Small fabrication shops weld the same brackets, frames and tube joints in batches of tens to hundreds. Skilled welders are scarce, and the work is hot and repetitive. These shops need a six-axis MIG welding robot that arrives as one set: a floor-standing arm with its wire feed, torch and work table. The maker sells it from a catalogue, so it must suit shops that have a hoist and a welder but no robot engineer.

The control cabinet and the welding source stand apart and are supplied separately. The shops already stock standard wire spools and torches, and these must fit. The arm works among spatter, grinding dust and trailing cables, for one or two shifts a day. A torch that is knocked or changed must return to its taught point. If the control fails at full speed, the three main axes must still come to a safe mechanical end.

The maker has a general machine, sheet metal and welding shop with an assembly hall. It buys from foundries, forges, moulders, plastics formers, extruders, printers and drive suppliers.

| Need | Target or limit |
|---|---|
| Yearly volume | 400 sets |
| Payload at the tool face | 6 kg |
| Reach, base axis to wrist centre | 1,405 mm |
| Base swing | at least 150° each way |
| Speed | main axes 150°/s, wrist axes 300°/s, at least |
| Repeatability | ±0.1 mm |
| Mass of the bare arm | at most 160 kg |
| Cabinet supply | 380 V, 3.7 kW |
| Protection of the arm | IP40 |
| Tool face | ISO 9409-1-40-4-M6 |
| Wire | 1.2 mm, on 15 kg S 300 spools (EN ISO 544) |
| Torch | Euro central connector, 350 A |
| Work table | top 700 to 900 mm high, at least 600 x 450 mm; carries 100 kg and a 500 N sideways push |

The designer's answer:

**What hangs on the shoulder**

I start with the reach. With axis 2 set 180 mm ahead of the base axis, a 590 mm lower arm, and a forearm 625 mm long and 115 mm above the elbow, the wrist centre reaches 180 + 590 + √(625² + 115²) = 1,405 mm.

The worst load on axis 2 comes with the arm stretched level. The tool face is then 1.34 m out, so 6 kg gives 6 x 9.81 x 1.34 = 79 N m. I estimate the links at 41 kg with their centre 0.55 m out, which adds 221 N m.

The wire feeder is the first real choice. Beside the pedestal it would load nothing, but it would push soft wire through a torch cable as long as the whole arm. Over the elbow the torch cable is one short loop, and the feeder's 9 kg at 0.9 m add 79 N m. The sum is 379 N m. The full spool can't go there too: 15.7 kg at the same place adds 139 N m and makes 518. So the spool hangs on the turntable's left side, where only axis 1 moves it, and a free conduit brings the wire to the feeder.

Axes 1 and 2 get a 1.5 kW, 4.8 N m servo and a cycloidal reducer of ratio 121. At 75% efficiency the motor gives 436 N m, and the reducer is rated at 412, with a peak of 1,029. A 750 W motor would give 218 N m and fail. That motor suits axis 3, which needs about 120 N m and has 167. The reducers' own angular contact bearings carry the links, so these joints need no others. Six M12 screws at 70 kN hold each large carrier by friction: 0.15 x 6 x 70 kN x 48 mm is 3,000 N m, nearly three times the peak.

The pedestal raises the shoulder to 715 mm. With the wrist 400 mm above the table top, the arm then reaches 1.31 m horizontally; bolted straight to the floor it would reach 1.13 m. 

**A narrow wrist that carries its own motors**

Driving the wrist from behind the elbow would need nested shafts and bevel gears. I put small motors at the joints instead. Motor 4 sits in line behind the elbow housing and drives a strain wave reducer. A ball bearing 139 mm ahead of the reducer's bearing shares the forearm's moment: about 72 N m over that distance is 0.5 kN.

Motor 5 can't lie in line with its joint. Reducer, adapter and motor would end 166 mm from the centre, while the fork's cheek ends at 72. A toothed belt folds the drive back inside the cheek. Motor 6 fits in the tilting housing and drives its reducer directly. Axis 5 is rated at 15 N m, so a full 6 kg load may have its centre about 120 mm ahead of the tool face. Axes 4 and 6 have 24 and 11 N m.

**Links that are also cable ducts and gear rooms**

Base, turntable, lower arm, elbow housing, neck, fork and wrist housing are hollow, with motor seats, grease rooms and cable ways inside. Weldments would need many closed-in seams. Die casting can't take the sand cores that form these rooms, and 400 a year doesn't call for its tools. Sand casting does the job, mostly with 1.5° draft and 3 mm of stock on machined faces.

The base is grey iron; the turntable and lower arm are ductile iron. At its waist the lower arm is a box of about 119 x 70 mm with 5.5 mm walls. Even the full peak torque of axis 2 bends it to only some 17 MPa there, so stiffness decides, and iron has more than twice that of aluminium. From the elbow on, weight decides. In iron, the 5 kg of neck and fork would weigh 13 kg and add 82 N m at the shoulder, which takes axis 2 over its rating. The elbow housing and the castings ahead of it are A356-T6. The fork has 8 mm feed pads that keep metal flowing to the lower cheek as it freezes, and the passes that cut the wrist slot and side pocket remove them.

On axes 1 to 3 each reducer seat and the gear passage behind it are bored in one set-up, and the motor's side is clocked on that passage. Round metal pieces are turned, the torch bracket and the torch's ring are milled from aluminium, and most sheet covers and brackets are laser cut. The feeder's cover is punched, as its louvres need a forming tool. The two spool covers are vacuum formed, and the buffers and the harness grommet are pressed rubber. Motors, reducers, bearings, seals, feed drive, torch and collision sensor are bought. I must check the reducers' bolt circles against the supplier's drawings before I cut patterns.

**Keeping cables alive and current where it belongs**

Two harnesses loop round the post inside the base drum, and the loops roll as axis 1 turns. A rubber block grips them at 45° in the turntable. One feeds motors 1 and 2; the other runs through the hollow lower arm to the elbow. The wrist leads make nearly three loose turns round the axis 4 shaft.

Wire and feed rolls are at welding voltage. The feeder case therefore stands on 20 mm insulating feet, and its current stud and the spool's wire outlet sit in insulating bushes. Dowels in both bracket joints and a keyed ring on the torch keep the tool point when a torch is changed. A shop's own torch may have no key, and could then turn in its holder. So the ring is clamped on the torch's body: its 5 mm key stands in a slot of the holder and sets the turn, and its face sets the depth. A new torch gets its ring at the arm, which goes to a taught point at a corner of the angle on the table top and stands there with its drives off. The torch is turned and pushed until the wire, cut to its set length, meets the corner; then the ring is tightened.

**When the control lets go**

On axis 1 a soft 20 mm steel pin under the turntable meets a block on the base about 3° past the range. The pin bends, and is then renewed. On axis 3 a steel bush meets a thick rubber buffer 2° past the range, at an estimated 8 kN. That buffer is sized for 63 J, but a motor still driving at the joint's 412 N m peak alone adds 412 x 0.023 / 0.107 = 89 J over the stroke. So before release axis 3 needs a buffer that takes both, and the axis 1 pin's 310 J must be worked out again with its motor's drive. Axis 2 has only 7 mm rubber buffers. They stop an overrun at jogging speed; at full speed I rely on the controller's limits and the brake. That won't do once the control has failed. Links, feeder and load, taken as point masses, have 41 x 0.55² + 9 x 0.9² + 6 x 1.34² = 30.5 kg m² about axis 2, and so 142 J at 175°/s. Even if the rubber gave way by its whole 7 mm, that would take 20 kN, and the rotor, the motor's drive and the arm's fall come on top. So before release axis 2 needs end stops that absorb a full-speed runaway. I still have to work out the energy in the worst pose, the stroke and force that lug and turntable can bear, and the room for them: lug and arc overlap by only 9 mm, and a longer stroke costs some of the range.

**Putting it together, and getting back in**

Both large reducers and both harnesses go into the turntable on the bench. It is lowered on the base's post and its carrier is screwed from below. Motors 1 and 2, the lower arm, the finished elbow, the neck and the finished fork follow, then covers, spool, feeder and torch. Later, a hand reaches the axis 1 carrier screws through the pedestal's back and a 130 mm hole in its top plate. Motor 4 comes off with its cup while the forearm stays. The encoder cell is changed from outside.

**The brief, line by line**

- Volume, 400 sets: not costed; the patterns, moulds and dies are of simple kinds that suit such numbers.
- Payload, 6 kg: to be tested. Axis 2 needs 379 of 412 N m with the load's centre at the tool face, on estimated masses and before cables, whose share of the 33 N m left I still have to work out.
- Reach: met, 1,405 mm.
- Base swing: met by the bare arm, 165° each way; to be tested with the welding cables that hang to the floor.
- Speed: met by the drive ratings, 175 to 185°/s on the main axes and 330 to 600°/s at the wrist. The motors then turn at 3,500 to 5,300 rpm, above the 3,000 rpm of their rated torque, so full speed with full load is to be tested.
- Repeatability: to be tested. The elbow housing is the soft place; I estimate 0.12 mm at the flange for 100 N sideways.
- Arm mass: to be tested; the estimate is 143 kg.
- Supply: to be tested. The motors' ratings add up to 4.1 kW, so the controller mustn't let all six draw full power together.
- IP40: to be tested on the arm, whose drum gap is 0.5 mm. The louvred feeder doesn't hold it. Grinding dust can pass both, so the gap still needs a lip, the louvres filters, and the open cables spatter sleeves.
- Tool face, spool and torch connector: met, with four M6 on a 40 mm circle, a 50.2 mm hub for the 50.5 mm bore, and an M33 x 2 Euro socket for 500 A; torch and current stud are rated at 350 A. The torch holder and its ring are bored for 38 mm bodies, and a shop's other torches must fit too. So both are also bored to order, for any round body from 30 to 42 mm; they are 52 mm wide there, which leaves at least (52 - 42) / 2 = 5 mm of wall. For thicker torches, and for hand torches whose grips aren't round, the need is missed: I have to learn the shapes of those grips and work out a holder for them.
- Table: size and height met, at 697 x 531 mm and 788 mm; the hold of the floor screws, one to each leg, is to be tested. The 8 mm top, taken as a strip as wide as the 415 mm opening that it spans, sags 0.4 mm under 100 kg at 23 MPa, so that load is met. One leg alone moves 0.2 mm under 500 N.
- Safe mechanical end: to be tested on axis 1; missed on axis 2 at full speed, and on axis 3 while the lower arm leans back or the motor still drives.
- Return of a knocked or changed torch, and two shifts a day: to be tested, on the sensor's spring seat, on how closely a new torch's ring can be set, and on reducer and cable life.
- Shops with a hoist but no robot engineer: not shown; I have to work out lifting points for the arm, which has none, and a set-up guide.

Some other limits stay open. With the lower arm leaning back, the feeder reaches motor 1 before axis 3 ends its travel, and the torch cable limits axis 6; the controller must guard both. For the case that it fails, the axis 3 stop must be changed before release to end the travel before the feeder touches, which costs some of the range. I still have to work out at which angle the feeder, with its fittings and hoses, first meets motor 1 over the whole lean of the lower arm. The stop must meet its buffer at least 13° before that, as even the present buffer's 23 mm stroke at 107 mm radius takes so much, and it needs a place that leaves the way for motor 4 free. The free harness loop outside the turntable bends to about 40 mm radius, only two cable diameters; it needs a wider path, to the least radius that the cable supplier allows. Wire from the last layers of a spool touches the edge of the cover's spout, which must be widened or get a wire guide.

The changes needed before release aren't in the model yet: among others, it still has only the rubber buffers on axis 2, the axis 3 stop that lets the feeder touch motor 1 first, and no holder for torches that are thicker than 42 mm or not round.

design.py (build123d, millimetres) builds the pieces and their assembly, and ends with product, the parts list, where each made piece names the folder of its shop programs. Its other words: bodies: what moves as one, the first standing still; joins: how the copies of a body hold; joints: a tree, each at 0 in the pose drawn; couples: gears, screws, belts and cables; cables: drawn only; order: each copy with the way it comes from, and how far; show: about six seconds of the product at work; stands: false if it is held, hung or bolted down; mounted: what a wall, door or bench holds; yearly: how many are made in a year; spec: the ratings, loads, sizes and flows of such a product; drives: what moves each axis; tools: tool points with their payload. Part 1 of 6:

FILE: design.py
"""Six-axis MIG welding robot, 6 kg payload and 1,405 mm reach, on its pedestal, with wire feeder, spool, torch and table."""

import math
from bisect import bisect
from functools import cache
from itertools import accumulate, product as pairs
from typing import NamedTuple

from build123d import *


# ---------------------------------------------------------------- Axes and pose
PEDESTAL_H = 300
SHOULDER_X, SHOULDER_Z = 180, 415  # axis 2 from the middle of the foot
ARM_L = 590  # axis 2 to axis 3
ELBOW_RISE, FOREARM_L = 115, 625  # axis 3 to the wrist centre
FLANGE_X = 115  # wrist centre to the tool face
POSE = {1: -21, 2: -18, 3: 26.7, 4: 29, 5: 39, 6: -26}  # from lower arm upright, forearm level
LIMITS = {1: (-165, 165), 2: (-90, 155), 3: (-200, 70), 4: (-170, 170), 5: (-120, 120), 6: (-360, 360)}

# Each link is drawn in its own frame: x forward, y to the robot's left, z up.
FLOOR = Location()
BASE = Pos(0, 0, PEDESTAL_H) * Rot(0, 0, 90)
TURN = BASE * Rot(0, 0, POSE[1])
ARM = TURN * Pos(SHOULDER_X, 0, SHOULDER_Z) * Rot(0, POSE[2], 0)
ELBOW = ARM * Pos(0, 0, ARM_L) * Rot(0, POSE[3], 0)
FORE = ELBOW * Pos(FOREARM_L, 0, ELBOW_RISE) * Rot(POSE[4], 0, 0)
WRIST = FORE * Rot(0, POSE[5], 0)
TOOL = WRIST * Pos(FLANGE_X, 0, 0) * Rot(POSE[6], 0, 0)
TABLE = Pos(360, 885, 0) * Rot(0, 0, 2)  # the table's near right corner

STOCK = 3  # on the machined faces of castings
DRAFT = 1.5
FIT = 0.04  # a spigot is this much under its bore
SNUG = 0.01  # a ground seat is this much over a bearing's inner ring
FLOAT = 0.5  # its outer ring slides in an H7 seat with this much room behind it, as the reducer locates the axis
TAPER_ANGLE = 20  # of the lead-ins that O-rings and oil seals pass
ZERO_PIN, ZERO_SLOT = 6, 4  # at its zero, a gauge pin passes through both links of axes 1 to 3, and a gauge key drops into both links of axes 4 to 6
PITCH = {3: 0.5, 4: 0.7, 5: 0.8, 6: 1, 8: 1.25, 10: 1.5, 12: 1.75, 16: 2}
TAP_DRILL = {3: 2.5, 4: 3.3, 5: 4.2, 6: 5, 8: 6.8, 10: 8.5, 12: 10.2, 16: 14}
CLEAR = {3: 3.4, 4: 4.5, 5: 5.5, 6: 6.6, 8: 9, 10: 11, 12: 13.5, 16: 18}

# ---------------------------------------------------------------- Sketches and features
# A sketch across X is drawn in (y, z), across Y in (x, z), across Z in (x, y). A corner is (u, v) or (u, v, radius).
ACROSS = {"X": Plane.YZ, "Y": Plane.XZ, "Z": Plane.XY}
Z_TO_Y = Rot(-90, 0, 0)


class Round(NamedTuple):
    u: float
    v: float
    d: float


class Cut(NamedTuple):
    """A milled face, pocket or bore, open toward way; floor and top are coordinates on that axis."""
    name: str
    way: str
    shape: object
    floor: float
    top: float
    free: bool = False  # open all round
    fit: bool = False  # H7
    lead: float = None  # where its mouth has a lead-in chamfer
    island: object = None  # a spigot that is left standing
    cored: float = 0  # diameter that is open already
    taper: float = 0  # depth of a lead-in for a seal, in place of the chamfer


class Holes(NamedTuple):
    """Holes whose mouths lie at the points and look toward way; d is the thread's size in a tapped hole."""
    name: str
    way: str
    at: list
    d: float
    depth: float
    kind: str = "through"  # through, tapped, tapped through, reamed or spot
    seat: tuple = None  # counterbore: diameter, depth


def point(axis, u, v, s):
    return {"X": (s, u, v), "Y": (u, s, v), "Z": (u, v, s)}[axis[-1]]


def toward(way):
    return Vector(point(way, 0, 0, -1 if way[0] == "-" else 1))


def polar(r, angle, centre=(0, 0)):
    return centre[0] + r * math.cos(math.radians(angle)), centre[1] + r * math.sin(math.radians(angle))


def spaced(count, start=0):
    return [start + 360 * k / count for k in range(count)]


def circle_of(axis, s, pcd, angles, centre=(0, 0)):
    return [point(axis, *polar(pcd / 2, a, centre), s) for a in angles]


def grid_of(axis, s, us, vs):
    return [point(axis, u, v, s) for u, v in pairs(us, vs)]


def both(size, middle=0):
    return middle - size, middle + size


def rect(u0, u1, v0, v1, r=0):
    return [(u0, v0, r), (u1, v0, r), (u1, v1, r), (u0, v1, r)]


def zero_slot(u0, u1, v=0):
    return rect(u0, u1, *both(ZERO_SLOT / 2, v), ZERO_SLOT / 2 - 0.1)


def swapped(outline):
    return [(v, u, r) for u, v, r in outline]


def beside(centre, angle, r0, r1, width, corner):
    """A rectangle with one side on the ray at that angle; a positive width lies anticlockwise of it."""
    return [(*polar(v, angle + 90, polar(u, angle, centre)), r) for u, v, r in rect(r0, r1, 0, width, corner)]


def mirrored(half):
    """An outline that is symmetric about u = 0, from its right half."""
    return [*half, *((-c[0], *c[1:]) for c in reversed(half) if c[0])]


def around(*circles):
    """The outline that runs anticlockwise round circles (u, v, radius); a negative radius makes a hollow."""
    normals = [math.degrees(math.atan2(b[1] - a[1], b[0] - a[0]) - math.acos((a[2] - b[2]) / math.dist(a[:2], b[:2]))) for a, b in zip(circles, [*circles[1:], circles[0]])]
    corners = []
    for (u, v, r), start, end in zip(circles, [normals[-1], *normals], normals):
        sweep = (end - start) % 360 - 360 * (r < 0)
        step = sweep / math.ceil(abs(sweep) / 120)
        corners += [(*polar(r / math.cos(math.radians(step / 2)), start + step * (k + 0.5), (u, v)), abs(r)) for k in range(round(sweep / step))]
    return corners


def sector(centre, r0, r1, a0, a1, corner=5):
    """A piece of a ring, from angle a0 to a1, with rounded corners."""
    at = lambda r, a, way: (*polar(r, a + way * math.degrees(corner / r), centre), corner)
    inside = [at(r0 + corner + 0.1, a1, -1), (*centre, -r0), at(r0 + corner + 0.1, a0, 1)]
    return around(at(r1 - corner + 0.1, a0, 1), (*centre, r1), at(r1 - corner + 0.1, a1, -1), *inside)


def sketch(shape, plane=Plane.XY):
    with BuildSketch() as drawn:
        if isinstance(shape, Round):
            with Locations((shape.u, shape.v)):
                Circle(shape.d / 2)
        else:
            with BuildLine():
                ends = []
                for before, corner, after in zip([shape[-1], *shape], shape, [*shape[1:], shape[0]]):
                    at, r = Vector(corner[:2]), corner[2] if len(corner) > 2 else 0
                    back, on = (Vector(before[:2]) - at).normalized(), (Vector(after[:2]) - at).normalized()
                    half = math.radians(back.get_angle(on)) / 2
                    ends.append((at + back * (r / math.tan(half)), at + on * (r / math.tan(half))))
                    if r:
                        ThreePointArc(ends[-1][0], at + (back + on).normalized() * (r / math.sin(half) - r), ends[-1][1])
                for (_, start), (end, _) in zip(ends, [*ends[1:], ends[0]]):
                    if (end - start).length > 1e-6:
                        Line(start, end)
            make_face()
    face = drawn.face()
    return plane * (face if face.normal_at().Z > 0 else -face)


def prism(axis, shape, s0, s1, mode=Mode.ADD):
    plane = ACROSS[axis[-1]]
    return extrude(sketch(shape, plane).moved(Location(point(axis, 0, 0, s0))), abs(s1 - s0), dir=point(axis, 0, 0, math.copysign(1, s1 - s0)), mode=mode)


def block(x0, x1, y0, y1, z0, z1, mode=Mode.ADD):
    return prism("Z", rect(x0, x1, y0, y1), z0, z1, mode)


def turned(axis, profile, centre=(0, 0), mode=Mode.ADD):
    """Revolves corners (radius, place on the axis) about the axis through centre."""
    along, out = Vector(point(axis, 0, 0, 1)), Vector(point(axis, 1, 0, 0))
    plane = Plane(point(axis, *centre, 0), x_dir=out, z_dir=out.cross(along))
    return revolve(sketch(profile, plane), Axis(plane.origin, along), mode=mode)


def drafted(axis, shape, s0, s1, edge=0, angle=DRAFT, mode=Mode.ADD):
    """A boss that narrows from s0 to s1, with its far edge rounded."""
    with BuildPart(mode=Mode.PRIVATE) as boss:
        extrude(sketch(shape), abs(s1 - s0))
        draft([face for face in boss.faces() if abs(face.normal_at().Z) < 0.1], Plane.XY, angle)
        if edge:
            fillet(boss.faces().sort_by(Axis.Z)[-1].edges(), edge)
    plane, solid = ACROSS[axis], boss.solid()
    if plane.z_dir.dot(Vector(point(axis, 0, 0, s1 - s0))) < 0:
        solid = solid.mirror(Plane.XY)
    return add((plane * solid).moved(Location(point(axis, 0, 0, s0))), mode=mode)


def parted(shape, y0, y1, edge=0, mode=Mode.ADD):
    """A body from y0 to y1 that is drafted both ways from the parting at y = 0."""
    drafted("Y", shape, 0, y0, edge, mode=mode)
    drafted("Y", shape, 0, y1, edge, mode=mode)


def end_draft(axis, s, out):
    """Slopes the flat end at s, which looks along X or Z in the sense out, both ways from the parting at y = 0."""
    ridge, fall = s - out * 0.05, out * 200 * math.tan(math.radians(DRAFT))
    wedge = [(ridge, 0), (ridge - fall, 200), (s + out * 20, 200), (s + out * 20, -200), (ridge - fall, -200)]
    prism(*(("Z", wedge) if axis == "X" else ("X", [corner[::-1] for corner in wedge])), -300, 300, Mode.SUBTRACT)


def strip(path, t, r=None):
    """The section of a bent sheet whose left face follows path; bends have the inner radius r."""
    r, left, right = r or t, [], []
    for k, at in enumerate(map(Vector, path)):
        ways = [(Vector(b) - Vector(a)).normalized() for a, b in zip(path[max(k - 1, 0):k + 1], path[max(k, 1):k + 2])]
        normals = [Vector(w.Y, -w.X) for w in ways]
        shift = (normals[0] + normals[-1]) * (t / (1 + normals[0].dot(normals[-1])))
        turn = ways[0].cross(ways[-1]).Z
        inner, outer = (r, r + t) if turn > 0 else (r + t, r)
        left.append((at.X, at.Y, inner if abs(turn) > 1e-6 else 0))
        right.append(((at + shift).X, (at + shift).Y, outer if abs(turn) > 1e-6 else 0))
    return left + right[::-1]


def mill(*cuts):
    for cut in cuts:
        out = math.copysign(1, cut.top - cut.floor)
        if cut.lead is not None:
            r, (deep, wide) = cut.shape.d / 2, (cut.taper, cut.taper * math.tan(math.radians(TAPER_ANGLE))) if cut.taper else (0.5, 0.5)
            turned(cut.way, [(0, cut.floor), (r, cut.floor), (r, cut.lead - out * deep), (r + wide, cut.lead), (r + wide, cut.lead + out), (0, cut.lead + out)], cut.shape[:2], Mode.SUBTRACT)
        elif cut.island:
            add(prism(cut.way, cut.shape, cut.floor, cut.top, Mode.PRIVATE) - prism(cut.way, cut.island, cut.floor, cut.top, Mode.PRIVATE), mode=Mode.SUBTRACT)
        else:
            prism(cut.way, cut.shape, cut.floor, cut.top, Mode.SUBTRACT)


def drilled_depth(holes):
    """To the end of the drill's full diameter."""
    return holes.depth + {"tapped": 2 * PITCH.get(holes.d, 0), "reamed": 1}.get(holes.kind, 0)


def drill(*groups, over=0):
    for holes in groups:
        r, deep = holes.d / 2, drilled_depth(holes)
        mouth = [(holes.seat[0] / 2, over), (holes.seat[0] / 2, -holes.seat[1]), (r, -holes.seat[1])] if holes.seat else [(r, over)]
        core = TAP_DRILL[holes.d] / 2 if holes.kind == "tapped" else r - 0.1
        tip = [(core, -holes.depth), (core, -deep), (0, -deep - 0.6 * core)] if deep > holes.depth else [(0, -deep)]
        cutter = turned("Z", [(0, over), *mouth, (r, -holes.depth), *tip], mode=Mode.PRIVATE)
        add([Plane(at, z_dir=toward(holes.way)) * cutter.solid() for at in holes.at], mode=Mode.SUBTRACT)


def moved(holes, way, s, d, depth, kind="through", seat=None, name=None):
    """The same pattern in the mating piece, with its mouths at s."""
    k = "XYZ".index(way[-1])
    return Holes(name or holes.name, way, [(*at[:k], s, *at[k + 1:]) for at in holes.at], d, depth, kind, seat)


def threads(*groups):
    return [{"male": False, "d": h.d, "pitch": PITCH[h.d], "from": list(at), "to": list(Vector(at) - toward(h.way) * h.depth)} for h in groups for at in h.at]


def tube(d, bore, s0, s1):
    return [(bore / 2, s0), (d / 2, s0), (d / 2, s1), (bore / 2, s1)]


def steps(*rows, bore=0):
    """A turned outline from (diameter, from, to) rows."""
    side = [p for d, s0, s1 in rows for p in ((d / 2, s0), (d / 2, s1))]
    return [(bore / 2, rows[0][1]), *side, (bore / 2, rows[-1][2])]


def hexagon(af):
    return [polar(af / math.sqrt(3), a) for a in spaced(6)]


# ---------------------------------------------------------------- Lofted bodies
def section(x, y0, y1, z0, z1, n, mid, slope):
    """The outline across X at x: y0 to y1 wide at height mid, z0 to z1 high; n is 2 for an ellipse and 6 for a near square."""
    y, half, edges = (y0 + y1) / 2, (y1 - y0) / 2, []
    for high in (z1 - mid, z0 - mid):
        lean = min(slope * abs(high), 0.6 * half)
        turns = [k * math.pi / 400 for k in range(401)]
        rise = [abs(math.sin(t)) ** (2 / n) if 0 < k < 400 else 0 for k, t in enumerate(turns)]
        fine = [Vector(x, y + (half - lean * r) * math.copysign(abs(math.cos(t)) ** (2 / n), math.cos(t)), mid + high * r) for t, r in zip(turns, rise)]
        run = [0, *accumulate((b - a).length for a, b in zip(fine, fine[1:]))]
        spots = [(bisect(run, s := run[-1] * k / 12) - 1, s) for k in range(1, 12)]
        points = [fine[0], *(fine[i] + (fine[i + 1] - fine[i]) * ((s - run[i]) / (run[i + 1] - run[i])) for i, s in spots), fine[-1]]
        ways = [Vector(0, -lean, way * high).normalized() * (run[-1] / 12) for way in (1, -1)]
        edges.append(Edge.make_spline(points, ways, parameters=list(range(13)), scale=False))
    return Wire(edges)


def barrel_end(row, depth):
    """Rows that close a body over depth as a barrel about its Z, with a rounded rim."""
    x, y0, y1, z0, z1, n, mid = row
    fills = [(f, (1 - (1 - f * f) ** (n / 2 + 1)) ** (1 / (n + 2))) for f in (0.12, 0.2, 0.3, 0.4, 0.5, 0.6, 0.7, 0.8, 0.87, 0.93, 0.97, 0.99, 1)]
    return [(x + depth * (1 - math.sqrt(1 - f * f)), y0 * f, y1 * f, mid + (z0 - mid) * g, mid + (z1 - mid) * g, n, mid) for f, g in fills]


def even(rows, count):
    """Rows at even steps, on curves that pass through the given ones without overshoot."""
    gaps = [math.hypot(b[0] - a[0], max(abs(v - u) for u, v in zip(a[1:5], b[1:5]))) for a, b in zip(rows, rows[1:])]
    rates = [[(v - u) / h for u, v in zip(a, b)] for a, b, h in zip(rows, rows[1:], gaps)]
    slopes = [rates[0], *([2 * p * q / (p + q) if p * q > 0 else 0 for p, q in zip(a, b)] for a, b in zip(rates, rates[1:])), rates[-1]]
    out = []
    for i in range(count):
        s, k = i * sum(gaps) / (count - 1), 0
        while k < len(gaps) - 1 and s > gaps[k]:
            s, k = s - gaps[k], k + 1
        t, h = s / gaps[k], gaps[k]
        out.append([(1 + 2 * t) * (1 - t) ** 2 * a + t * (1 - t) ** 2 * h * p + t * t * (3 - 2 * t) * b + t * t * (t - 1) * h * q for a, b, p, q in zip(rows[k], rows[k + 1], slopes[k], slopes[k + 1])])
    return out


def lofted(rows, at, count=20):
    """A smooth body along the X of the plane at, through rows (x, y0, y1, z0, z1, n, mid), drafted from mid."""
    return Solid.make_loft([at * section(*row, math.tan(math.radians(DRAFT))) for row in even(rows, count)])


# ---------------------------------------------------------------- Servo motors: flange face on z = 0, shaft toward -z, plugs toward -x
class Servo(NamedTuple):
    name: str
    frame: float
    flange: float
    pilot: float
    pilot_h: float
    pcd: float
    screw: int
    angles: tuple
    shaft: float
    shaft_l: float
    stator_to: float
    brake_to: float
    length: float
    cap: float
    grams: tuple  # stator, rotor, brake, encoder


MOTOR_130 = Servo("AC servo motor 130 frame, 1.5 kW 200 V 9 A, 4.8 N m, 24 V brake, 17-bit absolute encoder", 130, 14, 110, 6, 145, 8, spaced(4, 45), 22, 55, 104, 146, 191, 96, (4900, 2100, 1500, 400))
MOTOR_80 = Servo("AC servo motor 80 frame, 750 W 200 V 4.4 A, 2.4 N m, 24 V brake, 17-bit absolute encoder", 80, 8, 70, 3, 90, 6, spaced(4, 45), 19, 35, 76, 108, 136, 72, (1700, 750, 650, 150))
MOTOR_40L = Servo("AC servo motor 40 frame, 150 W 200 V 1.6 A, 0.48 N m, 24 V brake, 17-bit absolute encoder", 42, 5, 30, 2.5, 46, 4, (45, 225), 8, 25, 58, 84, 138, 34, (400, 150, 190, 90))
MOTOR_40 = Servo("AC servo motor 40 frame, 100 W 200 V 1.1 A, 0.32 N m, 24 V brake, 17-bit absolute encoder", 40, 5, 30, 2.5, 46, 4, (45, 225), 8, 25, 50, 74, 100, 32, (300, 110, 170, 60))
RIB_AT, RIB_W = (24, 31), 3  # grooves along the flats of the 130 frame
FRAME_EARTH_AT = (16, 24)
SOCKET_Y, SOCKET_Z, SOCKET_DEPTH, SMALL_PLUG_H = {"power": -6, "encoder": 6}, 13, 3, 8  # on the caps of the 40 frame motors
# The sockets of the 80 frame: place along the motor, half width and half length. None takes another's plug
FLAT_SOCKETS = {"power": (40, 9, 4), "brake": (92, 4, 7), "encoder": (MOTOR_80.brake_to + SOCKET_Z + 1, 6, 5.5)}


class ParallelKey(NamedTuple):
    """DIN 6885 A."""
    w: float
    length: float
    in_shaft: float
    in_hub: float
    from_end: float


LARGE_KEY, SMALL_KEY = ParallelKey(6, 25, 3.5, 2.8, 3), ParallelKey(3, 8, 1.8, 1.4, 1)  # 40 frame servos have a 3 mm key in their 8 mm shaft


def key_of(shaft):
    return LARGE_KEY if shaft > 10 else SMALL_KEY


def key_seat(shaft, z):
    """Cuts the seat of a key that starts at z, on the shaft's +x side."""
    key = key_of(shaft)
    prism("X", rect(*both(key.w / 2), z, z + key.length, key.w / 2), shaft / 2 - key.in_shaft, shaft / 2 + 1, Mode.SUBTRACT)


def keyed_bore(shaft, z0, z1):
    key = key_of(shaft)
    turned("Z", steps((shaft + 0.02, z0, z1)), mode=Mode.SUBTRACT)
    block(0, shaft / 2 + key.in_hub, *both(key.w / 2), z0, z1, Mode.SUBTRACT)


def motor_holes(motor, way, s, depth, centre=(0, 0), kind="tapped"):
    return Holes("motor screws", way, circle_of(way, s, motor.pcd, motor.angles, centre), motor.screw, depth, kind)


def chamfered_square(size, corner):
    a, b = size / 2, size / 2 - corner
    return mirrored([(b, -a), (a, -b), (a, b), (b, a)])


def fluted_square(motor):
    """The motor's frame, with its corners drawn in for the screws."""
    a, b = motor.frame / 2, motor.pcd / 2 * math.sqrt(0.5) - motor.screw
    c = b + motor.screw * 0.28
    quarter = [(a, b - motor.screw * 0.6, motor.screw / 2), (c + motor.screw * 0.6, b - motor.screw * 0.3, motor.screw / 2), (b - motor.screw * 0.3, c + motor.screw * 0.6, motor.screw / 2), (b - motor.screw * 0.6, a, motor.screw / 2)]
    return mirrored([*((u, -v, r) for u, v, r in reversed(quarter)), *quarter])


def rib_grooves(motor, z0, z1):
    if motor is MOTOR_130:
        grooves = [block(motor.frame / 2 - 1, motor.frame / 2, *both(RIB_W / 2, side * y), z0, z1, Mode.PRIVATE) for side, y in pairs((-1, 1), RIB_AT)]
        with PolarLocations(0, 4):
            add(grooves, mode=Mode.SUBTRACT)


def flat_socket(kind, play=0):
    """One corner is cut off, so that the plug goes in one way round."""
    z, a, b = FLAT_SOCKETS[kind]
    a, b = a - play, b - play
    return [(-a, z - b), (a, z - b), (a, z + b - 3), (a - 3, z + b), (-a, z + b)]


def cut_flat_socket(motor, kind):
    if motor is MOTOR_80:
        prism("X", flat_socket(kind), -motor.frame / 2, SOCKET_DEPTH - motor.frame / 2, Mode.SUBTRACT)


def make_stator(motor):
    with BuildPart() as stator:
        prism("Z", chamfered_square(motor.frame, motor.frame * 0.06), 0, motor.flange)
        prism("Z", fluted_square(motor), motor.flange, motor.stator_to)
        rib_grooves(motor, motor.flange, motor.stator_to)
        cut_flat_socket(motor, "power")
        if motor is MOTOR_130:  # the frame's earth screw
            prism("X", [polar(5.5, a, FRAME_EARTH_AT) for a in spaced(6)], -motor.frame / 2, -motor.frame / 2 - 5)
        turned("Z", steps((motor.pilot - FIT, -motor.pilot_h, 0)))
        turned("Z", steps((motor.shaft + 0.1, -motor.pilot_h, motor.flange + 2), (motor.frame / 2 + 1, motor.flange + 2, motor.stator_to)), mode=Mode.SUBTRACT)
        drill(motor_holes(motor, "+Z", motor.flange, motor.flange, kind="through")._replace(d=CLEAR[motor.screw]))
    return stator.part


def shaft_end_hole(motor):
    return Holes("end screw", "-Z", [(0, 0, -motor.shaft_l)], 6, 16, "tapped")


def key_z(motor):
    return key_of(motor.shaft).from_end - motor.shaft_l


def make_rotor(motor):
    with BuildPart() as rotor:
        r, drum = motor.shaft / 2, (motor.flange + 2.2, motor.stator_to - 0.2)
        turned("Z", [(0, -motor.shaft_l), (r - 0.5, -motor.shaft_l), (r, -motor.shaft_l + 0.5), (r, drum[0]), (motor.frame / 4, drum[0]), (motor.frame / 4, drum[1]), (r, drum[1]), (r, motor.brake_to + 8), (0, motor.brake_to + 8)])
        key_seat(motor.shaft, key_z(motor))
        if motor.shaft > 10:
            drill(shaft_end_hole(motor))
    return rotor.part


def make_brake(motor):
    with BuildPart() as brake:
        prism("Z", fluted_square(motor), motor.stator_to, motor.brake_to)
        chamfer(brake.faces().sort_by(Axis.Z)[0].edges() + brake.faces().sort_by(Axis.Z)[-1].edges(), motor.screw / 8)
        rib_grooves(motor, motor.stator_to, motor.brake_to)
        cut_flat_socket(motor, "brake")
        turned("Z", steps((motor.shaft + 0.1, motor.stator_to, motor.brake_to)), mode=Mode.SUBTRACT)
    return brake.part


def socket_outline(motor, kind, play=0):
    """One corner is cut off, on opposite hands, so that each plug fits its own socket only, and one way round."""
    y, z, a, b = SOCKET_Y[kind], motor.brake_to + SOCKET_Z, 4 - play, 5 - play
    return [(y + math.copysign(1, y) * u, z + v) for u, v in ((-a, -b), (a, -b), (a, b - 3), (a - 3, b), (-a, b))]


def make_encoder(motor):
    with BuildPart() as cap:
        r, foot = motor.cap / 2, motor.brake_to + motor.flange * 0.6
        turned("Z", [(0, motor.brake_to), (r + 2, motor.brake_to), (r + 2, foot), (r, foot), (r - 1, motor.length, motor.cap / 12), (0, motor.length)])
        turned("Z", steps((motor.shaft + 1, motor.brake_to, motor.brake_to + 9)), mode=Mode.SUBTRACT)
        if motor is MOTOR_130:  # the cap's ears and screw heads
            for at in (polar(r + 6, a) for a in spaced(4, 20)):
                turned("Z", steps((12, motor.brake_to, foot), (7, foot, foot + 4)), at)
                prism("Z", [(at[0] + u, at[1] + v) for u, v in hexagon(3)], foot + 2, foot + 4, Mode.SUBTRACT)
        if motor is MOTOR_80:
            block(-motor.frame / 2, 7 - r, *both(12), *both(9, FLAT_SOCKETS["encoder"][0]))
            cut_flat_socket(motor, "encoder")
        if motor.shaft < 10:
            block(-motor.frame / 2, 7 - r, *both(12), *both(8, motor.brake_to + SOCKET_Z))
            for kind in SOCKET_Y:
                prism("X", socket_outline(motor, kind), -motor.frame / 2, SOCKET_DEPTH - motor.frame / 2, Mode.SUBTRACT)
    return cap.part


def make_small_plug(motor, kind):
    """The latching plug of a 40 frame motor; it passes an 18 mm hole."""
    face = -motor.frame / 2
    with BuildPart() as plug:
        prism("X", rect(*both(5.5, SOCKET_Y[kind]), *both(6.5, motor.brake_to + SOCKET_Z), 1), face, face - SMALL_PLUG_H)
        prism("X", socket_outline(motor, kind, 0.05), face, face + SOCKET_DEPTH)
    return plug.part


def make_key(size):
    with BuildPart() as key:
        prism("X", rect(*both(size.w / 2), 0, size.length, size.w / 2), 0, size.w)
    return key.part


class Plug(NamedTuple):
    d: float
    reach: float  # from the motor to the elbow
    drop: float  # from the elbow to the cable
    base: float


POWER_PLUG, SIGNAL_PLUG = Plug(32, 92, 78, 44), Plug(26, 84, 76, 30)
POWER_PLUG_2, SIGNAL_PLUG_2 = Plug(32, 42, 66, 44), Plug(26, 52, 66, 24)
POWER_PLUG_Z, SIGNAL_PLUG_Z = 82, 172


def make_angle_plug(plug):
    """A keyed round motor plug in its socket: seated on x = 0, with the cable toward -z."""
    with BuildPart() as made:
        r = plug.d / 2
        prism("X", rect(*both(plug.base / 2), *both(plug.base / 2), 4), 0, -14)
        for corner in pairs(both(plug.base / 2 - 3.5), repeat=2):  # the socket's screw heads
            turned("X", [(0, -14), (2.5, -14), (2.5, -16, 1), (0, -16)], corner)
        turned("X", steps((plug.d - 6, -14, -18), (plug.d + 2, -18, -25), (plug.d - 3, -25, -plug.reach)))
        turned("Z", [(0, r), (r, r, r - 2), (r, -18), (r + 2, -18), (r + 2, -24), (r - 1, -24), (r - 1, -30), (r + 1, -30), (r + 1, -37), (r - 5, -40), (r - 7, -plug.drop), (0, -plug.drop)], (-plug.reach, 0))
    return made.part


FLAT_PLUG_L, FLAT_PLUG_LEAD = 30, 14  # its lead enters this far from the motor


def make_flat_plug(kind):
    """A latching plug of the 80 frame motor; the lead comes from +y."""
    face, z, half = -MOTOR_80.frame / 2, FLAT_SOCKETS[kind][0], 7 if kind == "encoder" else 10
    with BuildPart() as plug:
        prism("X", flat_socket(kind, 0.05), face, face + SOCKET_DEPTH)
        prism("X", rect(*both(12), *both(half + 1, z), 2), face, face - 8)
        prism("Y", [(face - 8, z - half), (face - 8, z + half), (face - 20, z + half, 3), (face - 20, z - half, 3)], *both(FLAT_PLUG_L / 2))
        block(face - 23, face - 20, *both(9), *both(4, z))
    return plug.part


# ---------------------------------------------------------------- Reducers: output face on z = 0, motor toward +z
class Cycloidal(NamedTuple):
    name: str
    flange: float
    body: float
    hub: float
    pcd: float
    screw: int
    front: float
    flange_from: float
    flange_to: float
    rear: float
    out_pcd: float
    out_screw: int
    sleeve: float
    face_ring: float
    taper: float  # lead-in of its seat, for the case's O-ring
    grams: tuple  # case, carrier


SIZE_40 = Cycloidal("cycloidal reducer 40E, ratio 121, with angular contact main bearings and input gear", 190, 160, 135, 175, 8, 7, 24, 48, 66, 96, 12, 40, 122, 3.5, (3900, 5400))
SIZE_20 = Cycloidal("cycloidal reducer 20E, ratio 121, with angular contact main bearings and input gear", 145, 124, 105, 135, 6, 6, 20, 40, 55, 72, 10, 32, 92, 3, (2000, 2700))
MAIN_RATIO = 121
MAIN_SEAL, ELBOW_SEAL, SEAL_SUNK, SEAL_TAPER = (SIZE_40.sleeve, 55, 8), (SIZE_20.sleeve, 45, 7), 2, 1.5  # DIN 3760
SEAL_LEDGE, SEAL_WEB = 2.5, 8  # the shoulder under those seals, and the thickest wall behind it
CASE_ANGLES = spaced(16, 11.25)
CARRIER_ANGLES = [side + a for side in (0, 180) for a in (-33, 0, 33)]
CORD = 2  # of the O-rings
DOWEL_8, DOWEL_8_L = 8, 20
PINION_TEETH, PINION_FROM, PINION_TO = 18, 8, 24
END_SCREW_L = 30


def case_holes(size, way, s, depth, centre=(0, 0)):
    return Holes("reducer case screws", way, circle_of(way, s, size.pcd, CASE_ANGLES, centre), size.screw, depth, "tapped")


def carrier_holes(size, way="-Z", s=0, centre=(0, 0)):
    return Holes("reducer carrier screws", way, circle_of(way, s, size.out_pcd, CARRIER_ANGLES, centre), size.out_screw, 23, "tapped")


def carrier_dowel(size, way, s, centre=(0, 0), angle=90):
    return Holes("clocking dowel", way, circle_of(way, s, size.out_pcd * 0.8, [angle], centre), DOWEL_8, DOWEL_8_L / 2 + 0.5, "reamed")


def seal_seat(k, way, centre, seal, floor):
    """The seat of an input gear's oil seal, in a spot face. The passage behind it is bored with the reducer's seat, and is the datum of the motor's side."""
    _, d, width = seal
    mouth = floor + width + SEAL_SUNK
    return [Cut(f"seal face {k}", way, Round(*centre, d + 12), mouth, mouth + STOCK, cored=d - 11), Cut(f"seal seat {k}", way, Round(*centre, d), floor, mouth, fit=True, lead=mouth, cored=d - 11, taper=SEAL_TAPER),
            Cut(f"gear passage {k}", "-" + way[-1], Round(*centre, d - 2 * SEAL_LEDGE), mouth + STOCK, floor - SEAL_WEB, fit=True, cored=d - 11)]


def ring_z(size):
    return (size.flange_to + size.rear) / 2


def make_cycloidal_case(size):
    with BuildPart() as case:
        r, root, bore = (size.body - FIT) / 2, size.body / 2 - 0.75 * CORD, size.hub / 2 + 0.1
        g0, g1 = both(0.7 * CORD, ring_z(size))
        turned("Z", [(bore, size.front), (r - 1, size.front), (r, size.front + 1), (r, size.flange_from), (size.flange / 2 - 1, size.flange_from), (size.flange / 2, size.flange_from + 1), (size.flange / 2, size.flange_to), (r, size.flange_to),
                     (r, g0), (root, g0), (root, g1), (r, g1), (r, size.rear - 1), (r - 1, size.rear), (bore - 8, size.rear), (bore - 8, size.flange_to), (bore - 11, size.flange_to), (bore - 11, size.flange_from), (bore, size.flange_from)])
        drill(moved(case_holes(size, "-Z", 0, 0), "-Z", size.flange_from, CLEAR[size.screw], size.flange_to - size.flange_from))
    return case.part


def make_cycloidal_carrier(size):
    with BuildPart() as carrier:
        r, bore, (g0, g1) = (size.hub - FIT) / 2, size.sleeve / 2 + 1, both(0.7 * CORD, (size.face_ring + CORD) / 2)
        near, far = size.flange_from - 0.1, size.flange_to + 0.1
        turned("Z", [(bore, 0), (g0, 0), (g0, 0.75 * CORD), (g1, 0.75 * CORD), (g1, 0), (r - 0.5, 0), (r, 0.5), (r, near), (r - 11, near), (r - 11, far), (r - 8, far), (r - 8, size.rear + 4), (bore, size.rear + 4)])
        drill(carrier_holes(size), carrier_dowel(size, "-Z", 0, angle=-90))
    return carrier.part


def make_input_gear(size, motor, motor_z):
    """The reducer's pinion shaft, bored for a motor whose flange stands at motor_z."""
    with BuildPart() as gear:
        tip, top, r = motor_z - motor.shaft_l, motor_z - motor.pilot_h - 3, size.sleeve / 2
        turned("Z", [(0, PINION_FROM), (r * 0.68, PINION_FROM), (r * 0.68, tip - 12), (r - 1, tip - 8), (r, tip - 5), (r, top), (0, top)])
        flanks = [polar(r * k, a + da) for a in spaced(PINION_TEETH) for k, da in ((0.78, -7), (0.96, -3), (0.96, 3), (0.78, 7))]
        prism("Z", flanks, PINION_FROM, PINION_TO)
        turned("Z", steps((11, PINION_FROM, tip - END_SCREW_L + 12), (CLEAR[6], tip - END_SCREW_L + 12, tip)), mode=Mode.SUBTRACT)
        keyed_bore(motor.shaft, tip, top)
    return gear.part


class StrainWave(NamedTuple):
    d: float
    front: float
    length: float
    pcd: float
    hub: float
    out_pcd: float
    out_screw: int
    out_angles: list


WAVE_20 = StrainWave(70, 7, 31, 63, 50, 24, 5, spaced(8, 22.5))
WAVE_17 = StrainWave(62, 10, 25, 56, 44, 35, 3, spaced(8, 22.5))
WAVE_ANGLES = spaced(8, 22.5)
WAVE_RATIO = {4: 80, 5: 80, 6: 50}
ADAPTER_T, PILOT_DEPTH = 10, 3  # between a small motor and its reducer
WAVE_SET_Z = 11  # set screw of a wave generator, from the reducer's back
WAVE_SHAFT, WAVE_CORD = MOTOR_40.shaft, 1  # input shafts, and the O-rings in the backs of reducers 4 and 6
INPUT_SEAL, INPUT_SEAL_FLOOR, INPUT_SEAL_SHOULDER = (WAVE_SHAFT, 18, 5), 8.5, 13  # DIN 3760, in the adapters of motors 4 and 6
# Reducer 5 is the closed type, whose input shaft runs in a sealed 6800 in its lid and a 686 in its output
LID_T, LID_BOSS_Z, INPUT_SHOULDER_Z, INPUT_END_Z = 2.5, 30, 30.5, 40
LID_BEARING, LID_BEARING_Z, PILOT_BEARING, PILOT_BEARING_Z = (10, 19, 5), 24, (6, 13, 5), 6
INPUT_KEY_Z = INPUT_END_Z - SMALL_KEY.from_end - SMALL_KEY.length


def wave_case_holes(size, way, s, depth, centre=(0, 0), kind="tapped"):
    return Holes("reducer case screws", way, circle_of(way, s, size.pcd, WAVE_ANGLES, centre), 3, depth, kind)


def wave_output_holes(size, way="-Z", s=0):
    return Holes("reducer output screws", way, circle_of(way, s, size.out_pcd, [a + 90 * (way[-1] == "X") for a in size.out_angles]), size.out_screw, 8 + (size.out_screw > 3) * 2, "tapped")


def wave_ring_bore(size):
    return size.hub + 3


def make_wave_case(size, lid=False):
    """Circular spline and outer ring of the crossed roller bearing; its back has an O-ring's groove, or a lid with a bearing's seat."""
    with BuildPart() as case:
        r, bore, top = (size.d - FIT) / 2, size.hub / 2 + 0.05, size.length + LID_T * lid
        if lid:
            seat, floor = LID_BEARING[1] / 2, LID_BEARING_Z + LID_BEARING[2]
            back = [(seat + 4, top), (seat + 4, LID_BOSS_Z), (seat - 1, LID_BOSS_Z), (seat - 1, floor), (seat, floor), (seat, LID_BEARING_Z), (seat + 4, LID_BEARING_Z), (seat + 4, size.length), (bore, size.length)]
        else:
            (g0, g1), floor = both(0.7 * WAVE_CORD, (wave_ring_bore(size) + WAVE_CORD) / 2), top - 0.75 * WAVE_CORD
            back = [(g1, top), (g1, floor), (g0, floor), (g0, top), (bore, top)]
        turned("Z", [(bore, size.front), (r - 0.5, size.front), (r, size.front + 0.5), (r, top), *back, (bore, size.front + 4), (bore + 1.5, size.front + 2.5), (bore, size.front + 1)])
        drill(moved(wave_case_holes(size, "-Z", 0, 0), "-Z", size.front, CLEAR[3], top - size.front))
    return case.part


def make_wave_output(size, bearing=False):
    """Inner ring of the crossed roller bearing, with the flexspline's cup."""
    with BuildPart() as output:
        r, floor, rim, seat, deep = (size.hub - FIT) / 2, size.length - 10, size.length - 2.5, PILOT_BEARING[1] / 2, size.length - 20
        recess = [(seat, floor), (seat, PILOT_BEARING_Z), (seat - 1, PILOT_BEARING_Z), (seat - 1, deep)] if bearing else [(9, floor), (9, deep)]
        turned("Z", [(0, 0), (r - 0.5, 0), (r, 0.5), (r, size.front + 1.1), (r + 1.4, size.front + 2.5), (r, size.front + 3.9), (r, rim), (r - 0.6, rim), (r - 0.6, floor), *recess, (0, deep)])
        drill(wave_output_holes(size))
    return output.part


def wave_set_hole(size):
    return Holes("set screw", "+Y", [(0, 8, size.length - WAVE_SET_Z - 1)], 3, 5, "tapped through")


def make_wave_generator(size):
    """Its hub is keyed to the motor's shaft; the set screw only keeps it from sliding."""
    with BuildPart() as wave:
        turned("Z", steps((16, size.length - 17, size.length - 9), (size.hub - 1.5, size.length - 9, size.length - 3)))
        keyed_bore(WAVE_SHAFT, 0, size.length)
        drill(wave_set_hole(size))
    return wave.part


def make_wave_input_shaft(size):
    """The wave generator between its two bearing seats, with a keyed end for the pulley."""
    with BuildPart() as wave:
        pilot, (z0, z1) = PILOT_BEARING_Z + PILOT_BEARING[2], both(3, size.length - 6)
        turned("Z", steps((PILOT_BEARING[0], PILOT_BEARING_Z, pilot), (PILOT_BEARING[0] + 2, pilot, z0), (size.hub - 1.5, z0, z1), (LID_BEARING[0] + 2, z1, LID_BEARING_Z),
                          (LID_BEARING[0], LID_BEARING_Z, INPUT_SHOULDER_Z), (WAVE_SHAFT, INPUT_SHOULDER_Z, INPUT_END_Z)))
        chamfer(wave.edges().sort_by(Axis.Z)[-1], 0.5)
        key_seat(WAVE_SHAFT, INPUT_KEY_Z)
    return wave.part


# ---------------------------------------------------------------- Standard parts
CAP_HEAD = {3: (5.5, 2.5), 4: (7, 3), 5: (8.5, 4), 6: (10, 5), 8: (13, 6), 10: (16, 8), 12: (18, 10), 16: (24, 14)}  # ISO 4762: head, key
BUTTON_HEAD = {3: (5.7, 1.65, 2), 4: (7.6, 2.2, 2.5), 5: (9.5, 2.75, 3)}  # ISO 7380: head, height, key


@cache
def make_screw(standard, m, length):
    with BuildPart() as screw:
        r, lead = m / 2, min(0.12 * m, 0.6)
        shank = [(0, -length), (r - lead, -length), (r, lead - length), (r, 0)]
        if standard == "ISO4762":
            (head, key), top = CAP_HEAD[m], m
            turned("Z", [*shank, (head / 2, 0), (head / 2, 0.9 * m), (head / 2 - 0.09 * m, m), (0, m)])
        elif standard == "ISO7380":
            head, top, key = BUTTON_HEAD[m]
            turned("Z", [*shank, (head / 2, 0), (head / 2, 0.15 * top), (head * 0.4, 0.75 * top, m / 2), (key * 0.62, top), (0, top)])
        else:
            key, top = m / 2, 0
            turned("Z", [*shank, (0, 0)])
        prism("Z", hexagon(key), top, top - 0.55 * (top or min(length, m)), Mode.SUBTRACT)
    return screw.part


def make_nut(m, af, height):
    with BuildPart() as nut:
        prism("Z", hexagon(af), 0, height)
        turned("Z", [(m / 2, 0), (af / 2, 0), (af * 0.6, af / 15), (af * 0.6, height - af / 15), (af / 2, height), (m / 2, height)], mode=Mode.INTERSECT)
    return nut.part


def make_ring(d, bore, height):
    """A washer, spacer or standoff."""
    with BuildPart() as ring:
        turned("Z", tube(d, bore, 0, height))
    return ring.part


def make_pin(d, length):
    with BuildPart() as pin:
        turned("Z", [(0, 0), (0.4 * d, 0), (d / 2, d / 10), (d / 2, length - d / 10), (0.4 * d, length), (0, length)])
    return pin.part


# A dowel beside a spigot, and the second of a pair, is a diamond pin: it clocks the piece, and leaves room along the line of centres
DIAMOND_PRESS, DIAMOND_PLAY = 0.02, 0.03  # its shank over the hole, and its head under it


def make_diamond_pin(d, length):
    """The lower half is the round shank; the head bears on two lands, and is relieved along x."""
    shank, head, half = (d + DIAMOND_PRESS) / 2, (d - DIAMOND_PLAY) / 2, length / 2
    with BuildPart() as pin:
        turned("Z", [(0, 0), (0.4 * d, 0), (shank, d / 10), (shank, half), (head, half), (head, length - d / 10), (0.4 * d, length), (0, length)])
        relief = prism("Z", [(d / 8, -d / 2), (d, -d / 2), (d, d / 2), (d / 8, d / 2), (0.4 * d, 0)], half, length, Mode.PRIVATE)
        with PolarLocations(0, 2):
            add(relief, mode=Mode.SUBTRACT)
    return pin.part


def make_o_ring(bore, cord=CORD):
    with BuildPart() as ring:
        Torus((bore + cord) / 2, cord / 2)
    return ring.part


def make_oil_seal(bore, d, width):
    """Form A: its open side looks toward +z."""
    with BuildPart() as seal:
        a, b, lip = bore / 2, d / 2, min(1, (d - bore) / 12)
        wall = 1.8 * lip
        turned("Z", [(a + lip, 0), (b, 0), (b, width), (b - wall, width), (b - wall, wall), (a + lip + wall, wall), (a + lip + wall, width - lip), (a + lip, width - lip), (a, width - 2.5 * lip)])
    return seal.part


def make_bearing_ring(bore, d, width, outer):
    """One ring of a sealed deep groove ball bearing; the outer one is drawn with the balls and seals."""
    with BuildPart() as ring:
        race = bore / 2 + 0.16 * (d - bore)
        a, b, land = (race + 0.03, d / 2, d / 2 - 0.16 * (d - bore)) if outer else (bore / 2, race, None)
        if outer:
            turned("Z", [(a, 0.3), (land, 0.3), (land, 0), (b - 0.3, 0), (b, 0.3), (b, width - 0.3), (b - 0.3, width), (land, width), (land, width - 0.3), (a, width - 0.3), (a, width / 2 + 1), (a - 0.8, width / 2), (a, width / 2 - 1)])
        else:
            turned("Z", [(a, 0.3), (a + 0.3, 0), (b, 0), (b, width / 2 - 1), (b - 0.8, width / 2), (b, width / 2 + 1), (b, width), (a + 0.3, width), (a, width - 0.3)])
    return ring.part


SADDLE_BORE, HARNESS_GRIP, LEAD_GRIP, SADDLE_W, SADDLE_T, SADDLE_EAR = 28, 19, 8, 16, 2, 12
SADDLE_PITCH = SADDLE_BORE + 2 * SADDLE_EAR


def saddle_holes(bore):
    return Holes("saddle screws", "+Z", grid_of("Z", SADDLE_T, [0], both(bore / 2 + SADDLE_EAR)), CLEAR[5], SADDLE_T)


def make_saddle(bore):
    """A two-hole pipe saddle on z = 0; the cables run along x."""
    with BuildPart() as saddle:
        r, end = bore / 2, bore / 2 + SADDLE_EAR + 8
        prism("X", [(end, 0), (r, 0, 3.5), (r, 2 * r, r), (-r, 2 * r, r), (-r, 0, 3.5), (-end, 0), (-end, SADDLE_T), (-r - SADDLE_T, SADDLE_T, 1.5),
                    (-r - SADDLE_T, 2 * r + SADDLE_T, r + SADDLE_T), (r + SADDLE_T, 2 * r + SADDLE_T, r + SADDLE_T), (r + SADDLE_T, SADDLE_T, 1.5), (end, SADDLE_T)], *both(SADDLE_W / 2))
        prism("Z", rect(*both(SADDLE_W / 2), -end, end, 7), 0, 40, Mode.INTERSECT)
        drill(saddle_holes(bore))
    return saddle.part


CLINCH = {4: (5.4, 7.9), 5: (6.4, 8.7)}  # hole, outside
BONDED = {6: (10, 1), 10: (18.5, 1.5)}  # bonded seals under screw heads: outside, thickness
HARD_WASHER = {10: (18, 10.5, 1.6), 12: (20, 13, 2)}  # ISO 7092


def make_clinch_nut(m):
    with BuildPart() as nut:
        turned("Z", steps((CLINCH[m][0], -0.9, 0), (CLINCH[m][1], 0, 2), bore=m))
    return nut.part


EARTH_WASHER, LUG_T, LUG_REACH = (10, 5.3, 0.6), 0.8, 16  # DIN 6798 A, pressed flat


def make_earth_lug():
    """A ring terminal whose crimp barrel points along x."""
    with BuildPart() as lug:
        prism("Z", around((0, 0, 5), (9, 0, 1.5)), 0, LUG_T)
        turned("X", steps((4.4, 8, LUG_REACH)), (0, 2.3))
        prism("Z", Round(0, 0, EARTH_WASHER[1]), 0, LUG_T, Mode.SUBTRACT)
    return lug.part


def make_bonded_seal(m):
    return make_ring(BONDED[m][0], m + 0.1, BONDED[m][1])


# ---------------------------------------------------------------- Base: grey iron, parted at its foot
FOOT_PITCH, FOOT_T = 300, 20
RIM_Z, RIM_GAP = 237, 0.5  # the turntable's underside, and the gap seal between its machined face and the drum's
DRUM_H = RIM_Z - RIM_GAP
CARRIER_1_Z = 215
DUCT_X, BOX_Y, BOX_Z, BOX_T = -170, 100, (28, 168), 2
STOP_PAD_X = -146
FOOT_OUTLINE = mirrored([(62, -141, 60), (118, -176, 30), (176, -176, 25), (176, -118, 30), (141, -62, 60), (141, 62, 60), (176, 118, 30), (176, 176, 25), (118, 176, 30), (62, 141, 60)])
DRUM = [(0, -STOCK), (140, -STOCK), (139.5, FOOT_T + 4), (135.5, DRUM_H + STOCK), (0, DRUM_H + STOCK)]
CABLE_ROOM = [(78, 14, 8), (131, 14, 8), (129, DRUM_H + STOCK), (0, DRUM_H + STOCK), (0, CARRIER_1_Z + 2 * STOCK), (73, CARRIER_1_Z + 2 * STOCK)]
POST_ROOM = [(0, -STOCK), (66, -STOCK), (62, CARRIER_1_Z - 25, 3), (0, CARRIER_1_Z - 25)]
DUCT_ROOM = rect(*both(80), 44, 152, 12)
FOOT_HOLES = Holes("foot bolts", "+Z", grid_of("Z", FOOT_T + STOCK, both(FOOT_PITCH / 2), both(FOOT_PITCH / 2)), CLEAR[16], FOOT_T + STOCK, seat=(34, STOCK))
FOOT_PIN_HOLES = Holes("locating pins", "-Z", grid_of("Z", 0, both(122), both(156)), DOWEL_8, FOOT_T + STOCK, "reamed")
POST_HOLES = moved(carrier_holes(SIZE_40), "+Z", CARRIER_1_Z, CLEAR[12], 26)

POST_SEATS = moved(POST_HOLES, "-Z", CARRIER_1_Z - 26, 21, 4, "spot")
CLAMP_BAR_HOLES = Holes("clamp bar screws", "-X", grid_of("X", DUCT_X, both(89), [52]), 5, 10, "tapped")
EARTH_HOLE = Holes("earth screw", "-X", [(DUCT_X, 89, 110)], 5, 10, "tapped")
BOX_SIDE_HOLES = [Holes("box screws", way, grid_of("Y", s * (BOX_Y - BOX_T), [DUCT_X + 7], (BOX_Z[0] + 14, BOX_Z[1] - 14)), 5, 10, "tapped") for way, s in (("-Y", -1), ("+Y", 1))]
STOP_Z, STOP_HALF_W, STOP_SEAT_X = (180, 218), 21, STOP_PAD_X + 4  # the block stands in a shallow pocket, which takes the shear
STOP_HOLES = Holes("stop block screws", "-X", grid_of("X", STOP_SEAT_X, both(11), both(10, sum(STOP_Z) / 2)), 8, 15, "tapped through")
BONDING_HOLE = Holes("bonding screw", "-X", [(STOP_PAD_X, -39, 187)], 5, 10, "tapped")
ZERO_1_X = -138
BASE_ZERO_HOLE = Holes("zero hole 1", "+Z", [(ZERO_1_X, 0, DRUM_H)], ZERO_PIN, 8, "reamed")
BASE_PLUG = Holes("grease outlet", "+Z", [(0, 0, CARRIER_1_Z)], 10, 25, "tapped through")
BASE_CUTS = [
    Cut("foot", "-Z", rect(*both(178), *both(178)), 0, -STOCK, free=True),
    Cut("rim", "+Z", Round(0, 0, 320), DRUM_H, DRUM_H + STOCK, free=True, cored=250),
    Cut("post", "+Z", Round(0, 0, 152), CARRIER_1_Z + STOCK, CARRIER_1_Z + 2 * STOCK),
    Cut("carrier seat", "+Z", Round(0, 0, SIZE_40.hub), CARRIER_1_Z, CARRIER_1_Z + STOCK, fit=True, lead=CARRIER_1_Z + STOCK),
    Cut("duct face", "-X", rect(*both(114), -14, 186, 8), DUCT_X, DUCT_X - 8),
    Cut("box spigot", "-X", rect(*both(114), -14, 186, 8), DUCT_X + 14, DUCT_X, island=rect(*both(BOX_Y - BOX_T), BOX_Z[0] + BOX_T + 0.3, BOX_Z[1] - BOX_T - 0.3, 4)),
    Cut("stop pad", "-X", rect(*both(62), STOP_Z[0] - 2, DRUM_H + 14, 11), STOP_PAD_X, STOP_PAD_X - 6),
    Cut("stop block seat", "-X", rect(*both(STOP_HALF_W), *STOP_Z, 5.5), STOP_SEAT_X, STOP_PAD_X, fit=True),
]
BASE_HOLES = [FOOT_HOLES, FOOT_PIN_HOLES, POST_HOLES, POST_SEATS, carrier_dowel(SIZE_40, "+Z", CARRIER_1_Z, angle=-90), BASE_PLUG, BASE_ZERO_HOLE, STOP_HOLES, BONDING_HOLE, CLAMP_BAR_HOLES, EARTH_HOLE, *BOX_SIDE_HOLES]


@cache
def base_body():
    with BuildPart() as body:
        drafted("Z", FOOT_OUTLINE, -STOCK, FOOT_T + 2, edge=3, angle=2)
        turned("Z", DRUM)
        drafted("Z", rect(DUCT_X - STOCK - 4, -60, *both(106), 8), -STOCK, 176, edge=5, angle=1.2)
        drafted("Z", rect(STOP_PAD_X - STOCK - 1.5, -100, *both(50), 4), 170, DRUM_H + STOCK)
        for side in (-1, 1):
            prism("X", [(side * 96, FOOT_T), (side * 131, FOOT_T), (side * 131, FOOT_T + 5), (side * 108, FOOT_T + 9, 18), (side * 106, FOOT_T + 42), (side * 96, FOOT_T + 42)], -150, -134)
    return body.part


@cache
def base_rooms():
    with BuildPart() as rooms:
        turned("Z", CABLE_ROOM)
        turned("Z", POST_ROOM)
        prism("X", DUCT_ROOM, DUCT_X - 10, -90)
    return rooms.part


def make_base():
    with BuildPart() as base:
        add(base_body())
        add(base_rooms(), mode=Mode.SUBTRACT)
        mill(*BASE_CUTS)
        drill(*BASE_HOLES)
    return base.part


# ---------------------------------------------------------------- Turntable: ductile iron, parted at y = 0
AXIS_2 = (SHOULDER_X, SHOULDER_Z)
RIM_TOP, MOTOR_1_Z = 248, 372
CARRIER_2_Y, MOTOR_2_Y = -90, 28
CASE_1_Z, CASE_2_Y = CARRIER_1_Z + SIZE_40.flange_to, CARRIER_2_Y + SIZE_40.flange_to
SEAL_1_Z, SEAL_2_Y = 343, -1  # floors of the oil seals' seats
SPOOL_PAD_Y, STOP_PIN_R, STOP_PIN_D, STOP_SOCKET_Z, STOP_GROOVE_Z = 122, 171, 20, (263, 308), 296
TURNTABLE_RIM = [(0, RIM_Z - 9), (140, RIM_Z - 9), (140, 247, 3), (111.5, 251, 6), (108, 262), (0, 264)]
# height, half length, half width, fullness
TURNTABLE_ROWS = [(244, 111, 111, 2), (280, 110, 110, 2), (310, 108, 108, 2), (324, 103, 102, 2.05), (335, 92, 86, 2.4), (345, 81, 72, 3.4), (358, 76, 67, 5), (MOTOR_1_Z + STOCK + 2, 75, 66, 6)]
UPRIGHT = Plane((0, 0, 0), x_dir=(0, 0, 1), z_dir=(0, -1, 0))
TURNTABLE_WALLS = around((-50, 300, 6), (66, 300, 6), (76, 340, 6), (77, 466, 4), (-64, 478, -136), (-52, 332, 6))
TURNTABLE_CHEEK = around((80, RIM_Z + 4, 6), (162, RIM_Z + 4, 6), (*AXIS_2, 101))
# Axis 2 stop: a lug on the arm meets a rubber buffer on either end of the turntable's arc, 1 degree past the range.
# The buffers take an overrun at jogging speed; at full speed the controller's limits and the brake stop the arm first.
STOP_ARC_R, STOP_ARC_ENDS, STOP_ARC_Y, STOP_LUG_ENDS, STOP_LUG_Y = (99, 126), (223, 294), -88, (94, 128), -79
BUFFER_Y, BUFFER_T, BUFFER_W, BUFFER_FOOT, BUFFER_SCREW = -70, 7, 24, (18, 3), 12.5
ZERO_2 = (112, 256)  # radius and angle
TURNTABLE_ROOM_1 = [(0, RIM_Z - 8), (94, RIM_Z - 8), (94, CASE_1_Z - STOCK, 3), (77, CASE_1_Z - STOCK, 3), (77, 296, 4), (96, 298, 5), (95, 314, 8), (58, 330, 12), (23, SEAL_1_Z - 7, 3), (23, SEAL_1_Z + 12, 2), (52, SEAL_1_Z + 12, 4), (52, MOTOR_1_Z + 6), (0, MOTOR_1_Z + 6)]
TURNTABLE_ROOM_2 = [(0, CASE_2_Y - 6), (77, CASE_2_Y - 6), (77, -24, 2), (71, -22, 2), (69, -6, 6), (23, -7, 3), (23, SEAL_2_Y + 12, 2), (52, SEAL_2_Y + 12, 4), (52, MOTOR_2_Y + 6), (0, MOTOR_2_Y + 6)]
TROUGH = rect(-100, 67.5, *both(67), 11)
SLOT_X, SLOT_W, SLOT_L, BLOCK_T = -114, 26, 96, 10
CABLE_SLOT, GROMMET_SEAT = (rect(*both(SLOT_W / 2, SLOT_X), *ends, 11) for ends in ((-42, 30), both(SLOT_L / 2)))
BAY_X = SLOT_X + SLOT_W / 2 - 0.3  # a flat on the dome, which gives the harnesses room over the slot
HARNESS_BAY = [(-135, RIM_TOP + 5, 2), (BAY_X, RIM_TOP + 5, 4), (BAY_X, 282, 20), (-135, 320, 2)]
KEEPER_HOLES = Holes("keeper screws", "-Z", grid_of("Z", RIM_Z, [-103], both(56)), 5, 8, "tapped")
BUFFER_HOLES = Holes("buffer screws", "-Y", [point("Y", *polar(BUFFER_SCREW, end + side * 90, polar(sum(STOP_ARC_R) / 2, end, AXIS_2)), BUFFER_Y) for side, end in zip((-1, 1), STOP_ARC_ENDS)], 5, 9, "tapped")
ZERO_1_HOLE = Holes("zero hole 1", "+Z", [(ZERO_1_X, 0, RIM_TOP)], ZERO_PIN, RIM_TOP - RIM_Z + 1, "reamed")
ZERO_2_HOLE = Holes("zero hole 2", "-Y", [point("Y", *polar(*ZERO_2, AXIS_2), STOP_ARC_Y)], ZERO_PIN, 12, "reamed")
HOOD_HOLES = Holes("hood screws", "+Z", grid_of("Z", RIM_TOP, [-163], both(28)), 5, RIM_TOP - RIM_Z, "tapped through")
SPOOL_PAD_HOLES = Holes("spool bracket screws", "+Y", grid_of("Y", SPOOL_PAD_Y, both(36), (272, 300)), 8, 14, "tapped")
STOP_PIN_HOLE = Holes("stop pin screw", "+Y", [(STOP_PIN_R, MOTOR_2_Y - 3, STOP_GROOVE_Z)], 6, 16, "tapped through")
CASE_1_HOLES, CASE_2_HOLES = case_holes(SIZE_40, "-Z", CASE_1_Z, 19), case_holes(SIZE_40, "-Y", CASE_2_Y, 19, AXIS_2)
MOTOR_1_HOLES, MOTOR_2_HOLES = motor_holes(MOTOR_130, "+Z", MOTOR_1_Z, 19), motor_holes(MOTOR_130, "+Y", MOTOR_2_Y, 19, AXIS_2)
